**Background**

A university drug-delivery laboratory runs bench and animal trials in which small doses are given locally over days. It needs a magnetically driven dosing implant that lies under the skin and releases six doses, one after another, without surgery between them. It will build about 200 a year for its own trials and partner groups. Its workshop has small CNC mills and lathes, laser cutters, filament and powder printers, presses and curing ovens. Outside suppliers offer moulding, casting, sheet metal, springs, coatings, adhesives and fine chemicals.

**Goals**

- Hold six separate doses of up to 600 nl and open only the called one to the tissue.
- One full circle of the outside magnet presents the next dose. The operator may stop up to 90° early or late.
- The presented dose stays presented with the magnet taken away.
- On the bench, staff can see through the top which dose is presented.

**Constraints**

- At most 14 x 10 x 4 mm and 0.3 g dry, with no sharp outer edges.
- It works with the existing rig: an upright N52 rod magnet, 50 mm across and 50 mm long, circling below the implant at a radius of 30 mm. The working gap is 10 mm.
- With the gap closed to 1 mm, the drive overcomes 0.004 N of resistance where the dose carrier is held.
- Whatever the magnet attracts is held against 0.73 N towards it.
- Flat-jawed forceps squeeze top and bottom with 25 N.
- No battery or electronics, and nothing that clings to steel cages or instruments.
- Filled after assembly through a 30-gauge needle, 0.31 mm across.
- Sterilised below 60 °C, stored wet and used in body fluid. Materials are to be assessed to ISO 10993-1.

**Design reasoning**

## What a circling magnet can give

The drive is the scarce resource. Iron oxide nanopowder follows a magnet but, in grains under about 20 nm, keeps no magnetism, so it does not cling to steel as a permanent magnet would. About 5 mg fits on one side of a small wheel, 1.54 mm from its axis. I estimate that the rig turns it with 3.5 µN·m at 10 mm and 20 µN·m at 1 mm, after its bearing's friction. The first figure is a sideways pull of only 3.5 / 1.54 = 2.3 mN. Every rubbing face has to live within that.

## One turn, one dose, with a careless stop

The doses ride on a wheel under a lid with one outlet. Their openings lie 3.1 mm from the axis. A 0.5 mm opening under a 1.0 mm outlet may sit 0.25 mm off centre and still be wholly clear.

| Choice | Option | Result |
|---|---|---|
| Stepping | Dose wheel follows the magnet directly | A 60° error presents the wrong dose |
| | 6:1 spur gears | 90° becomes 15°, or 0.8 mm at the outlet. At 4.5 mm centres the pinion's pitch radius is 0.64 mm, 0.19 mm outside its bore |
| | **Six-slot Geneva drive** | Steps during 120° of the turn and rests for 240° |
| Holding | Locking disc on the driver | At 1.5 mm radius it cuts the spokes back to 3.0 mm, through the openings |
| | **Soft posts in the slots** | Hold the wheel and also press it against the lid |
| Shutting waiting doses | Rubber seal | 1 mN of drag at 3.1 mm is 3.1 µN·m, nearly the whole drive |
| | **Polished faces, lightly pressed** | Only about 0.3 mN of drag, but seeps |

## Setting out the mesh

For six slots the pin circle's radius is half the centre distance: 4.5 x sin 30° = 2.25 mm. The pin then enters along the slot. A 0.9 mm pin runs in a 1.0 mm slot. Its inner side comes to 1.8 mm from the wheel's axis, and the slot root is at 1.55 mm. Mouths rounded to 0.3 mm guide in a wheel that stands slightly off. The pin leaves within 2° of the station, which is 0.11 mm at the outlet.

A 7.6 mm wheel has room for six reservoirs of about 0.9 µl each, above the 600 nl dose. Larger centres would fit the 14 mm limit but add nothing the doses need.

The driving wheel is 5.4 mm across and passes under the dose wheel. The heights add up as floor 0.5, thrust boss 0.1, disc 1.2, cap 0.2, gap 0.15, dose wheel 0.8, cover 0.2 and lid 0.4: 3.55 mm.

## Posts that hold, lift and give way

Two of the six slots lie over the driving wheel at rest, so four posts stand under the others. Each is 1.2 mm wide, and so bears on both edges of a slot. A crown 0.8 mm wide rises 0.1 mm into the slot, and 20° shoulders meet the edges with 0.06 mm of squeeze. This lifts the wheel 0.05 mm off its pedestal and against the lid.

I estimate that wet posts of 4.5 kPa gel yield to 0.0009 N in all. At 3.3 mm that is 3.0 µN·m. On the line of centres the Geneva ratio is 1:1, so the driving wheel needs the same, against 3.5 available. Gel ten times stiffer would need about 30 µN·m, more than the rig gives even at 1 mm.

## Bearings and the two hard loads

Both wheels have 0.9 mm bores on fixed 0.86 mm axles. A stub under the lid leaves the driving wheel 0.05 mm of end play.

- **0.73 N on the powder.** The moment about the axle is 0.73 x 1.54 = 1.1 N·mm. On a 0.86 mm axle that is 18 MPa. Even tripled at the axle's sharp foot it is 54 MPa, against about 70 for cast acrylic. Tilt within the bearing play lifts the far rim about 0.12 mm, inside the 0.15 mm gap.
- **25 N of forceps.** The lid seats on a lip about 31 mm round and 0.1 mm wide after its chamfer: 25 / 3.1 = 8 MPa, against about 100 for acrylic in compression.

## Materials and making 200 a year

The top must be clear and the whole under 0.3 g. The same pieces in titanium would weigh about 0.8 g. Cast acrylic is clear, bonds with UV-curing adhesive and stands sterilising below 60 °C. At 200 sets a year I mill it rather than build injection moulds. Filament and powder printing are too coarse for 0.04 mm of bearing play.

| Piece | Count | Material | Process | What that asks of the shape |
|---|---|---|---|---|
| Base | 1 | acrylic | milled | axles, thrust faces and sockets cut in one set-up; 0.5 mm radius at the waist |
| Lid | 1 | acrylic | milled, polished | ceiling, seat and valve face are one plane |
| Geneva wheel | 1 | acrylic | milled, tumbled | inner corners take flat drills |
| Reservoir cover | 1 | acrylic | milled, polished | plugs cut upward, from the back |
| Driving disc | 1 | acrylic | milled | bore, hub, pin seat and well in one set-up |
| Depot cap | 1 | acrylic | milled | flat ring |
| Pin | 1 | black acrylic | turned | round, with a spigot |
| Post | 4 | silicone gel | moulded on its side | mould parts along the middle, no undercut |

Iron oxide powder, black epoxy, drug solutions and adhesives are bought. There are no cables or hoses.

## Building and filling

1. Pack the powder into the disc and lay the cap over it in adhesive. Push the pin through the cap into its seat, which sets the cap's angle, then cure both joints.
2. Fill one of the six pockets round the dose wheel's hub level with black epoxy and cure it. Bond the cover to the dose wheel on a gauge pin and lap the pair to 1.0 mm. No glue line then adds to the running height.
3. Set the posts in silicone adhesive in their sockets. The tool stops on the wall's lip, and 0.15 mm of adhesive under each foot takes up scatter in post length.
4. Lower in the driving wheel, then the dose wheel above it.
5. Seat the lid dry and wick adhesive under its skirt, filling the seam level. The lip's chamfer stops it short of the wheels.
6. Wash, sterilise and flood with saline under vacuum. Store wet, and fill each reservoir through the outlet just before implanting.

The implant is single-use and is not opened for service.

## Check against the brief

I release no implant until the waiting openings are sealed and every row marked "to be tested" has passed.

| Target | Verdict |
|---|---|
| 14 x 10 x 4 mm | Met as drawn: 12.25 x 8.8 x 3.55 mm; the larger housing must be checked again for size and mass |
| No sharp outer edges | Met: top and bottom edges and the outlet's rim are chamfered 0.1 mm, and adhesive fills the seam. The base's wall has no step, as even 0.05 mm would leave a square edge |
| 0.3 g dry | Met by estimate as drawn: about 0.2 g |
| Six doses of 600 nl | Met: about 0.9 µl each |
| Only the called dose open | Missed over several days: the waiting openings are covered but not sealed; see seepage below |
| One turn a dose, stop within 90° | To be tested: the mesh rests 120° either side of mid-rest, so the disc may lag the magnet by up to 30° |
| Dose stays presented | To be tested; four posts hold it |
| Presented dose can be told from above | Met: the dose wheel would look the same at every station, so a black mark of about 0.6 x 0.9 mm stands beside one reservoir. It shows through the clear lid and cover, and its place relative to the outlet tells the dose |
| Works at 10 mm | To be tested: 3.5 µN·m against 3.0 as drawn; with seals it falls short until the powder is about doubled |
| 0.004 N at 1 mm | Met by estimate: 0.004 x 3.3 mm = 13 µN·m against 20 |
| 0.73 N pull | Met as drawn: 54 MPa at the axle's foot against about 70; twice the powder is pulled twice as hard, which would make it about 108, so the axle must then be thicker |
| 25 N forceps | Met for flat jaws that cover the housing: 8 MPa at the seat against about 100; for narrower jaws the bending of the 0.4 mm lid must be worked out, then tested |
| No battery, no clinging to steel | Met for the battery: there is none. Clinging stays open until the parts list calls for grains under about 20 nm |
| 0.31 mm needle | Met: 0.5 mm openings |
| Sterilising and ISO 10993-1 | To be tested on finished devices, with the bonds, bearing play and gel after wet storage and in body fluid |

Three weak spots remain, and all are open. The drive margin must first prove enough at 10 mm.

- **Seepage.** Without a seal, a covered dose seeps into the housing over a few days, against some hours for the open one. Long gaps between doses will lose drug, and so will storage after filling. Each waiting opening must get a soft seal against the lid, and the driving wheel about twice the powder and a thicker axle in a larger housing: 1 mN of seal drag lifts the need at 10 mm from 3.0 to 6.1 µN·m, against 3.5. The model doesn't have the seals, the added powder, the thicker axle or the larger housing yet. The seals' tightness and drag have to be measured. They don't shut the presented dose, so the implant must be stored unfilled.
- **Drive margin.** It is about one sixth and assumes a friction of 0.3. At 0.6 I expect the magnet to have to come within about 4 mm, so the posts must stay wet and never turn tacky.
- **Pointed tools.** The floor is 0.2 mm thick under the post sockets. The 25 N holds for flat jaws, not for a 1 mm tip. The laboratory has yet to say whether such tools will grip the implant; if so, the floor must be thickened, for which 0.45 mm of height is left.

design.py (build123d, millimetres) builds the pieces and their assembly, and ends with product, the parts list, where each made piece names the folder of its shop programs. Its other words: bodies: what moves as one, the first standing still; joins: how the copies of a body hold; joints: a tree, each at 0 in the pose drawn; holds_by: the pair that keeps a setting, or hand, or load; followers: pushed along until they touch; order: each copy with the way it comes from, and how far; show: about six seconds of the product at work; prop: only held or worked on; pushed: stays until it is moved on; bends: pressed aside as the other moves; in_place: wound, tied or threaded where it sits; yearly: how many are made in a year; spec: the ratings, loads, sizes and flows of such a product; tools: tool points with their payload.

FILE: design.py
"""Magnetically driven Geneva-drive implant: each turn of the driving wheel brings the next of six doses under the outlet."""
import math

from build123d import *


# Housing. The Geneva axis is the origin; the driving axis lies on +x.
CENTRES = 4.5
LARGE_OUT_R, LARGE_IN_R = 4.4, 3.9
SMALL_OUT_R, SMALL_IN_R = 3.35, 2.85
CUTTER_R = 0.5  # the sharp waist keeps the cutter's radius
CORNER_R = 0.2  # sharp corners of slots, posts and hub pockets keep the smallest tool's radius
POCKET_R = 0.25  # sharp corners of reservoirs and well keep a drill's radius
FLOOR_Z, LID_T = 0.5, 0.4
LIP_W, SKIRT_H = 0.2, 0.3  # the lid seats dry on the wall's lip
BOND_GAP = 0.05  # line of adhesive round each register
LEAD_IN = 0.1  # chamfer on bores, rims, lip, skirt, plugs and feet
EDGE_BREAK = 0.1  # the outer edges lie against tissue
OUTLET_D = 1.0
STUB_D = 1.1

# Plain bearings
BORE_D = 0.9
RUNNING_PLAY = 0.04
AXLE_D = BORE_D - RUNNING_PLAY
AXLE_LEAD_IN = 0.2
END_PLAY = 0.05  # of each wheel, which is lapped to its height
PEDESTAL_D = 2.9
GENEVA_AXLE_H = 0.8
BOSS_D, BOSS_H = 1.3, 0.1  # thrust boss that keeps the driving disc off the floor
CAP_CLEAR, PIN_CLEAR = 0.15, 0.2  # over cap and pin; end play and tilt under the magnet's pull take 0.13

# Geneva wheel
STATIONS = 6
STEP = 360 / STATIONS
WHEEL_R, WHEEL_T = 3.8, 0.8
COVER_T = 0.2  # reservoir cover and depot cap
SLOT_W, SLOT_ROOT = 1.0, 1.55
MOUTH_R = 0.3
RIM_W = 0.25  # walls round the reservoirs
POCKET_DEPTH = 0.5
PLUG_H = 0.1  # tapered plugs that locate the cover in the reservoirs
HUB_R, RIB_W = 0.85, 0.3
HUB_DEPTH, HUB_TAPER = 0.3, 30  # the hub pockets are narrower than an end mill, so their upright walls slope
OPENING_D, OPENING_R = 0.5, 3.1
DOSE_UL = 0.6  # the largest dose; saline fills the rest of the reservoir's 0.9 microlitres

# Driving wheel
PIN_D = 0.9
PIN_R = CENTRES * math.sin(math.radians(STEP / 2))
PIN_ANGLE = -45
DISC_R = PIN_R + PIN_D / 2
DISC_T = 1.2  # under its cap
PILOT_HOLE_D, PILOT_PLAY = 1.3, 0.04  # the disc's hub centres the cap and runs under the lid's stub
SEAT_D, SEAT_DEPTH, SEAT_BOSS_D = 0.45, 0.9, 0.8  # the pin's blind seat in the disc, walled off from the depot
SPIGOT_L = 0.9  # passes through the cap and clocks it
WELL_ANGLE, WELL_DEPTH = 90, 1.0
WELL_IN_R, WELL_OUT_R = 0.8, DISC_R - 0.2

# Soft posts: the Geneva wheel's detents, and the springs that press it against the lid
GEL_KPA = 4.5
POST_W, POST_L = 1.2, 1.0
CROWN_W, SHOULDER_ANGLE = 0.8, 20
CROWN_H = 0.1
POST_BACK = 3.7
POST_NOSE = POST_BACK - POST_L + POST_W / 2  # centre of the round nose
POST_ANGLES = [90 + k * STEP for k in range(4)]
SOCKET_DEPTH = 0.3  # blind socket in the floor that locates and clocks each post
POST_BED = 0.15  # adhesive under each foot

# Forces, in newtons
MAGNET_PULL = 0.73
DETENT_FORCE = 0.004
POST_FORCE = 0.0009  # what these posts need, wet, at a friction of 0.3
PINCH = 25  # flat-jawed forceps across lid and base

# Torque on the driving wheel in newton millimetres, less its own bearing's friction at 0.3. The working magnet is an N52 rod
# of 50 x 50 whose axis circles about 30 mm from the driving axis
TORQUE_AT_10_MM, TORQUE_AT_1_MM = 0.0035, 0.02

# Levels above the underside
DISC_Z = FLOOR_Z + BOSS_H
CAP_Z = DISC_Z + DISC_T
PIN_Z = CAP_Z + COVER_T
WHEEL_Z = PIN_Z + CAP_CLEAR  # it rides on the posts' shoulders, so that the lid shuts five of the six openings
PEDESTAL_Z = WHEEL_Z - END_PLAY
COVER_Z = WHEEL_Z + WHEEL_T
CEILING_Z = COVER_Z + COVER_T
LEDGE_Z = CEILING_Z - SKIRT_H - BOND_GAP
SOCKET_Z = FLOOR_Z - SOCKET_DEPTH
HEIGHT = CEILING_Z + LID_T
POST_Z = SOCKET_Z + POST_BED
POST_H = WHEEL_Z + CROWN_H - POST_Z
PIN_H = CEILING_Z - PIN_Z - PIN_CLEAR
STUB_L = CEILING_Z - PIN_Z - END_PLAY
LENGTH = LARGE_OUT_R + CENTRES + SMALL_OUT_R

UP = (Align.CENTER, Align.CENTER, Align.MIN)
OUTWARD = (Align.MIN, Align.CENTER)
SEAM_BEHIND = Rot(0, 0, 180)  # keeps an arc across +x in one edge


def lobes(large_r, small_r):
    """Figure of eight about the two axes."""
    with BuildSketch() as eight:
        Circle(large_r)
        with Locations((CENTRES, 0)):
            Circle(small_r)
    return eight.sketch


def rounded_lobes(large_r, small_r, waist_r=CUTTER_R):
    with BuildSketch() as outline:
        add(lobes(large_r, small_r))
        fillet([v for v in outline.vertices() if abs(v.Y) > waist_r], waist_r)
    return outline.sketch


def housing_outline():
    return rounded_lobes(LARGE_OUT_R, SMALL_OUT_R)


def lip_outline(gap=0.0):
    """Outside of the wall's lip, or with a gap the inside of the lid's skirt."""
    return rounded_lobes(LARGE_IN_R + LIP_W + gap, SMALL_IN_R + LIP_W + gap, CUTTER_R - gap)


def post_outline(gap=0.0):
    """A post in plan, with its nose about the origin and toward -x; with a gap, its socket."""
    half, back = POST_W / 2 + gap, POST_BACK - POST_NOSE + gap
    with BuildSketch() as outline:
        with BuildLine():
            ThreePointArc((0, half), (-half, 0), (0, -half))
            Polyline((0, -half), (back, -half), (back, half), (0, half))
        make_face()
        fillet(outline.vertices().group_by(Axis.X)[-1], CORNER_R + gap)
    return outline.sketch


def star_outline():
    """The Geneva wheel in plan, with a spoke on +x."""
    with BuildSketch() as star:
        with Locations(Rot(0, 0, STEP / 2)):
            Circle(WHEEL_R)
        with PolarLocations(SLOT_ROOT, STATIONS, start_angle=STEP / 2):
            Rectangle(WHEEL_R, SLOT_W, align=OUTWARD, mode=Mode.SUBTRACT)
        fillet([v for v in star.vertices() if math.hypot(v.X, v.Y) < WHEEL_R / 2], CORNER_R)
        fillet([v for v in star.vertices() if math.hypot(v.X, v.Y) > WHEEL_R / 2], MOUTH_R)
    return star.sketch


def wedge(outer_r, half_angle, inset):
    """A sector on +x whose straight sides are moved in by inset."""
    half = math.radians(half_angle)
    apex, side = inset / math.sin(half), 2 * outer_r
    with BuildSketch() as sector:
        Polygon((apex, 0), (apex + side, -side * math.tan(half)), (apex + side, side * math.tan(half)), align=None)
        with Locations(SEAM_BEHIND):
            Circle(outer_r, mode=Mode.INTERSECT)
    return sector.sketch


def reservoir_outline(gap=0.0):
    with BuildSketch() as outline:
        add(wedge(WHEEL_R - RIM_W - gap, STEP / 2, SLOT_W / 2 + RIM_W + gap))
        fillet(outline.vertices(), POCKET_R - gap)
    return outline.sketch


def hub_pocket_outline(inset=0.0):
    with BuildSketch() as outline:
        add(wedge(WHEEL_R, STEP / 2, RIB_W / 2 + inset))
        RegularPolygon(SLOT_ROOT - RIM_W - inset, STATIONS, major_radius=False, mode=Mode.INTERSECT)
        with Locations(SEAM_BEHIND):
            Circle(HUB_R + inset, mode=Mode.SUBTRACT)
        fillet(outline.vertices(), CORNER_R - inset)
    return outline.sketch


def well_sector(inset=0.0):
    """The quarter of the driving wheel that holds the depot, less the boss under the pin, which lies on +x."""
    with BuildSketch() as sector:
        add(wedge(WELL_OUT_R - inset, WELL_ANGLE / 2, inset))
        with Locations(SEAM_BEHIND):
            Circle(WELL_IN_R + inset, mode=Mode.SUBTRACT)
        with Locations((PIN_R, 0)):
            Circle(SEAT_BOSS_D / 2 + inset, mode=Mode.SUBTRACT)
    return sector.sketch


def well_outline():
    with BuildSketch() as outline:
        add(well_sector())
        fillet(outline.vertices(), POCKET_R)
    return outline.sketch


def make_base():
    """Floor, wall, pedestal and axles. The chamfer on the lip leads the lid on, and stops adhesive short of the wheels."""
    with BuildPart() as base:
        extrude(housing_outline(), LEDGE_Z, dir=(0, 0, 1))
        chamfer(base.edges().group_by(Axis.Z)[0], EDGE_BREAK)
        with BuildSketch(Plane.XY.offset(LEDGE_Z)):
            add(lip_outline())
        extrude(amount=CEILING_Z - LEDGE_Z)
        chamfer(base.edges().group_by(Axis.Z)[-1], LEAD_IN)
        with BuildSketch(Plane.XY.offset(FLOOR_Z)):
            add(lobes(LARGE_IN_R, SMALL_IN_R))
        extrude(amount=CEILING_Z - FLOOR_Z, mode=Mode.SUBTRACT)
        with BuildSketch(Plane.XY.offset(FLOOR_Z)):
            with Locations([Rot(0, 0, angle) * Location((POST_NOSE, 0)) for angle in POST_ANGLES]):
                add(post_outline(BOND_GAP))
        extrude(amount=-SOCKET_DEPTH, mode=Mode.SUBTRACT)
        for x, thrust_d, thrust_z, tip_z in ((0, PEDESTAL_D, PEDESTAL_Z, PEDESTAL_Z + GENEVA_AXLE_H), (CENTRES, BOSS_D, DISC_Z, PIN_Z)):
            with Locations((x, 0, FLOOR_Z)):
                Cylinder(thrust_d / 2, thrust_z - FLOOR_Z, align=UP)
            with Locations((x, 0, thrust_z)):
                Cylinder(AXLE_D / 2, tip_z - thrust_z, align=UP)
            chamfer(base.edges(Select.LAST).sort_by(Axis.Z)[-1], AXLE_LEAD_IN)
    return base.part


def make_lid():
    """z = 0 is the polished ceiling: it seats on the wall's lip, and is the valve face
    for the reservoirs' openings. The stub keeps the driving wheel on its axle."""
    with BuildPart() as lid:
        with BuildSketch(Plane.XY.offset(-SKIRT_H)):
            add(housing_outline())
        extrude(amount=SKIRT_H + LID_T)
        chamfer(lid.edges().group_by(Axis.Z)[-1], EDGE_BREAK)
        extrude(lip_outline(BOND_GAP), SKIRT_H, dir=(0, 0, -1), mode=Mode.SUBTRACT)
        chamfer(lid.faces().sort_by(Axis.Z)[0].inner_wires()[0].edges(), LEAD_IN)
        with Locations((CENTRES, 0, -STUB_L)):
            Cylinder(STUB_D / 2, STUB_L, align=UP)
        with Locations((-OPENING_R, 0, LID_T)):
            CounterSinkHole(OUTLET_D / 2, OUTLET_D / 2 + EDGE_BREAK, counter_sink_angle=90)
    return lid.part


def make_post():
    """z = 0 stands in the socket. The crown rises into a slot, and the slot's edges press into the two sloping shoulders."""
    drop = (POST_W - CROWN_W) / 2 * math.tan(math.radians(SHOULDER_ANGLE))
    with BuildPart() as post:
        extrude(post_outline(), POST_H, dir=(0, 0, 1))
        chamfer(post.edges().group_by(Axis.Z)[0], LEAD_IN)
        with BuildSketch(Plane.YZ):
            Polygon((CROWN_W / 2, POST_H), (POST_W / 2, POST_H - drop), (POST_W / 2, POST_H), align=None)
            mirror(about=Plane.YZ)
        extrude(amount=POST_L, both=True, mode=Mode.SUBTRACT)
    return post.part


def make_geneva_wheel():
    with BuildPart() as wheel:
        extrude(star_outline(), WHEEL_T, dir=(0, 0, 1))
        with BuildSketch(Plane.XZ):
            Polygon((WHEEL_R - LEAD_IN, 0), (WHEEL_R + LEAD_IN, 0), (WHEEL_R + LEAD_IN, 2 * LEAD_IN), align=None)
        revolve(axis=Axis.Z, mode=Mode.SUBTRACT)
        with BuildSketch(Plane.XY.offset(WHEEL_T)):
            with PolarLocations(0, STATIONS):
                add(reservoir_outline())
        extrude(amount=-POCKET_DEPTH, mode=Mode.SUBTRACT)
        with BuildSketch(Plane.XY.offset(WHEEL_T)):
            with PolarLocations(0, STATIONS):
                add(hub_pocket_outline())
        extrude(amount=-HUB_DEPTH, taper=HUB_TAPER, mode=Mode.SUBTRACT)
        with Locations(Rot(180, 0, 0)):
            CounterSinkHole(BORE_D / 2, BORE_D / 2 + LEAD_IN, counter_sink_angle=90)
    return wheel.part


def make_mark():
    """Black epoxy that fills the hub pocket beside one reservoir. z = 0 is level with the wheel's top."""
    with BuildPart() as mark:
        with BuildSketch():
            add(hub_pocket_outline())
        extrude(amount=-HUB_DEPTH, taper=HUB_TAPER)
    return mark.part


def make_reservoir_cover():
    """z = 0 is the face that lies on the wheel; a low plug enters each reservoir."""
    with BuildPart() as cover:
        extrude(star_outline(), COVER_T, dir=(0, 0, 1))
        with BuildSketch():
            with PolarLocations(0, STATIONS):
                add(reservoir_outline(BOND_GAP))
        extrude(amount=-PLUG_H, taper=45)
        with PolarLocations(OPENING_R, STATIONS):
            Hole(OPENING_D / 2)
        Hole(BORE_D / 2)
    return cover.part


def make_driving_disc():
    with BuildPart() as disc:
        Cylinder(DISC_R, DISC_T, align=UP)
        chamfer(disc.edges().sort_by(Axis.Z)[0], LEAD_IN)
        with Locations((0, 0, DISC_T)):
            Cylinder((PILOT_HOLE_D - PILOT_PLAY) / 2, COVER_T, align=UP)
        chamfer(disc.edges().sort_by(Axis.Z)[-1], LEAD_IN)
        with BuildSketch(Plane.XY.offset(DISC_T)):
            add(well_outline())
        extrude(amount=-WELL_DEPTH, mode=Mode.SUBTRACT)
        with Locations((PIN_R, 0, DISC_T)):
            Hole(SEAT_D / 2, SEAT_DEPTH)
        with Locations(Rot(180, 0, 0)):
            CounterSinkHole(BORE_D / 2, BORE_D / 2 + LEAD_IN, counter_sink_angle=90)
    return disc.part


def make_depot_cap():
    """z = 0 is the face that lies on the disc."""
    with BuildPart() as cap:
        Cylinder(DISC_R, COVER_T, align=UP)
        Hole(PILOT_HOLE_D / 2)
        with Locations((PIN_R, 0, COVER_T)):
            CounterSinkHole(SEAT_D / 2, SEAT_D / 2 + LEAD_IN, counter_sink_angle=90)
    return cap.part


def make_pin():
    """z = 0 is the shoulder that stands on the cap."""
    with BuildPart() as pin:
        Cylinder(PIN_D / 2, PIN_H, align=UP)
        with Locations((0, 0, -SPIGOT_L)):
            Cylinder((SEAT_D - PILOT_PLAY) / 2, SPIGOT_L, align=UP)
        chamfer(pin.edges().sort_by(Axis.Z)[0], LEAD_IN)
    return pin.part


def make_depot():
    with BuildPart() as depot:
        extrude(well_outline(), WELL_DEPTH, dir=(0, 0, 1))
    return depot.part


def make_dose():
    outline = reservoir_outline()
    with BuildPart() as dose:
        extrude(outline, DOSE_UL / outline.area, dir=(0, 0, 1))
    return dose.part


if __name__ == "__main__":
    base, lid, post = make_base(), make_lid(), make_post()
    wheel, mark, cover, dose = make_geneva_wheel(), make_mark(), make_reservoir_cover(), make_dose()
    disc, cap, pin, depot = make_driving_disc(), make_depot_cap(), make_pin(), make_depot()
    driver = Location((CENTRES, 0, 0), (0, 0, PIN_ANGLE))
    assembly = Compound(children=[
        Location((0, 0, 0)) * base,  # Base-1
        *[Rot(0, 0, angle) * Location((POST_NOSE, 0, POST_Z)) * post for angle in POST_ANGLES],  # Post
        driver * Location((0, 0, DISC_Z)) * disc,  # Driving disc-1
        driver * Location((0, 0, CAP_Z - WELL_DEPTH)) * depot,  # Depot-1
        driver * Location((0, 0, CAP_Z)) * cap,  # Depot cap-1
        driver * Location((PIN_R, 0, PIN_Z)) * pin,  # Pin-1
        Location((0, 0, WHEEL_Z)) * wheel,  # Geneva wheel-1
        Location((0, 0, COVER_Z), (0, 0, 180)) * mark,  # Mark-1
        *[Location((0, 0, COVER_Z - POCKET_DEPTH), (0, 0, k * STEP)) * dose for k in range(STATIONS)],  # Dose
        Location((0, 0, COVER_Z)) * cover,  # Reservoir cover-1
        Location((0, 0, CEILING_Z)) * lid,  # Lid-1
    ])

POSTS = [f"Post-{k + 1}" for k in range(len(POST_ANGLES))]
DOSES = [f"Dose-{k + 1}" for k in range(STATIONS)]
IN_RESERVOIR = [-OPENING_R, -OPENING_D, COVER_Z - 1.5 * PLUG_H]
ABOVE = {"from": [0, 0, 1], "travel": HEIGHT}

product = {
    "name": "Geneva-drive drug-release implant",
    "yearly": 200,  # an estimate: a laboratory's batches for bench and animal trials
    "pieces": {
        "Base": {"folder": "base", "material": "acrylic", "finish": "#c4c4c4 plastic"},
        "Lid": {"folder": "lid", "material": "acrylic", "finish": "clear"},
        "Post": {"folder": "post", "material": "silicone", "finish": "#7fa8c4 plastic"},
        "Geneva wheel": {"folder": "geneva_wheel", "material": "acrylic", "finish": "#bebebe plastic"},
        "Reservoir cover": {"folder": "reservoir_cover", "material": "acrylic", "finish": "clear"},
        "Driving disc": {"folder": "driving_disc", "material": "acrylic", "finish": "#bebebe plastic"},
        "Depot cap": {"folder": "depot_cap", "material": "acrylic", "finish": "clear"},
        "Pin": {"folder": "pin", "material": "acrylic", "finish": "black plastic"},
        "Depot": {"bought": "iron oxide nanopowder, packed to 25% by volume", "material": "iron oxide", "finish": "#4a3c32 plastic", "grams": 0.005},
        "Mark": {"bought": "black epoxy of medical grade", "material": "epoxy", "finish": "black plastic", "grams": 0.0001},
        "Dose": {"bought": "drug solution, 600 nl", "material": "saline", "finish": "clear", "grams": DOSE_UL / 1000, "prop": True},
    },
    "bodies": {
        "housing": ["Base-1", "Lid-1", *POSTS],
        "driving wheel": ["Driving disc-1", "Depot-1", "Depot cap-1", "Pin-1"],
        "geneva wheel": ["Geneva wheel-1", "Mark-1", "Reservoir cover-1", *DOSES],
    },
    # UV-curing adhesive bonds the acrylic pieces; it is wicked under the lid's skirt from outside, after the lid is seated.
    # The posts are set in their primed sockets with RTV silicone adhesive of implant grade. The tool that holds them by their
    # crowns bottoms on the wall's lip, so the adhesive under each foot takes up the scatter in its length.
    "joins": [
        ["Lid-1", "Base-1", "glue"],
        *[[post, "Base-1", "glue"] for post in POSTS],
        ["Depot cap-1", "Driving disc-1", "glue"],
        ["Pin-1", "Driving disc-1", "glue"],
        ["Mark-1", "Geneva wheel-1", "glue"],
        ["Reservoir cover-1", "Geneva wheel-1", "glue"],
    ],
    # Between doses the driving wheel hangs free, and is far too light to push the Geneva wheel past its detents.
    "joints": [
        {"name": "drive", "type": "hinge", "on": "housing", "moves": "driving wheel", "at": [CENTRES, 0, DISC_Z], "axis": [0, 0, -1], "holds_by": "load"},
        {"name": "index", "type": "hinge", "on": "housing", "moves": "geneva wheel", "at": [0, 0, WHEEL_Z], "axis": [0, 0, 1],
         "holds_by": ["Post-1", "Geneva wheel-1"]},
    ],
    # The pin leaves the wheel within 2 degrees of each station, 0.1 mm at the outlet, so the opening is wholly clear.
    "followers": [{"joint": "index", "between": ["Geneva wheel-1", "Pin-1"], "pushed": True}],
    # The posts are drawn free, 0.06 into the slots' edges. They press the wheel against the lid with 0.3 mN at a station, six
    # times its weight in saline, and with 1.1 mN while the spokes pass over them; then they rise into the next slots.
    "bends": [[post, "Geneva wheel-1"] for post in POSTS],
    "order": [
        {"put": ["Base-1"]},
        {"put": POSTS, **ABOVE},
        {"group": "driving wheel", "steps": [
            {"put": ["Driving disc-1"]},
            {"put": ["Depot-1"], **ABOVE},
            {"put": ["Depot cap-1"], **ABOVE},
            {"put": ["Pin-1"], **ABOVE},
        ]},
        {"put": ["@driving wheel"], **ABOVE},
        {"group": "geneva wheel", "steps": [
            {"put": ["Geneva wheel-1"]},
            {"put": ["Mark-1"], **ABOVE},
            {"put": ["Reservoir cover-1"], **ABOVE},  # on a gauge pin through both bores; then the pair is lapped to height
        ]},
        {"put": ["@geneva wheel"], **ABOVE},
        {"put": ["Lid-1"], **ABOVE},
        # The device is washed, sterilised, and flooded with saline under vacuum, so that no air is left to form a meniscus or to
        # give way to body pressure. It is stored wet, and a needle fills each reservoir through the outlet just before implanting.
        {"put": DOSES, "in_place": "poured"},
    ],
    "show": [{"move": {"drive": 360 * turn}, "seconds": 2} for turn in (1, 2, 3)],
    "tools": [{"on": "Geneva wheel-1", "at": [-OPENING_R, 0, COVER_Z], "payload_kg": STATIONS * DOSE_UL * 1e-6}],
    "spec": {
        "size": [LENGTH, 2 * LARGE_OUT_R, HEIGHT],
        "grams": 0.2,
        "loads": [{"on": "Depot-1", "newtons": MAGNET_PULL, "way": [0, 0, -1]}, {"on": "Lid-1", "newtons": PINCH, "way": [0, 0, -1]}],
        "work": [{"drive": "drive", "by": "motor", "out": "index", "travel": STEP, "newtons": force * POST_NOSE, "rated": torque}
                 for force, torque in ((POST_FORCE, TORQUE_AT_10_MM), (DETENT_FORCE, TORQUE_AT_1_MM))],
        "flows": [{"of": "water", "bar": 0, "in": IN_RESERVOIR, "out": [-OPENING_R, 0, HEIGHT - END_PLAY],
                   "open": {"index": 0}, "shut": {"index": STEP / 4}, "bore": OPENING_D}],
    },
}
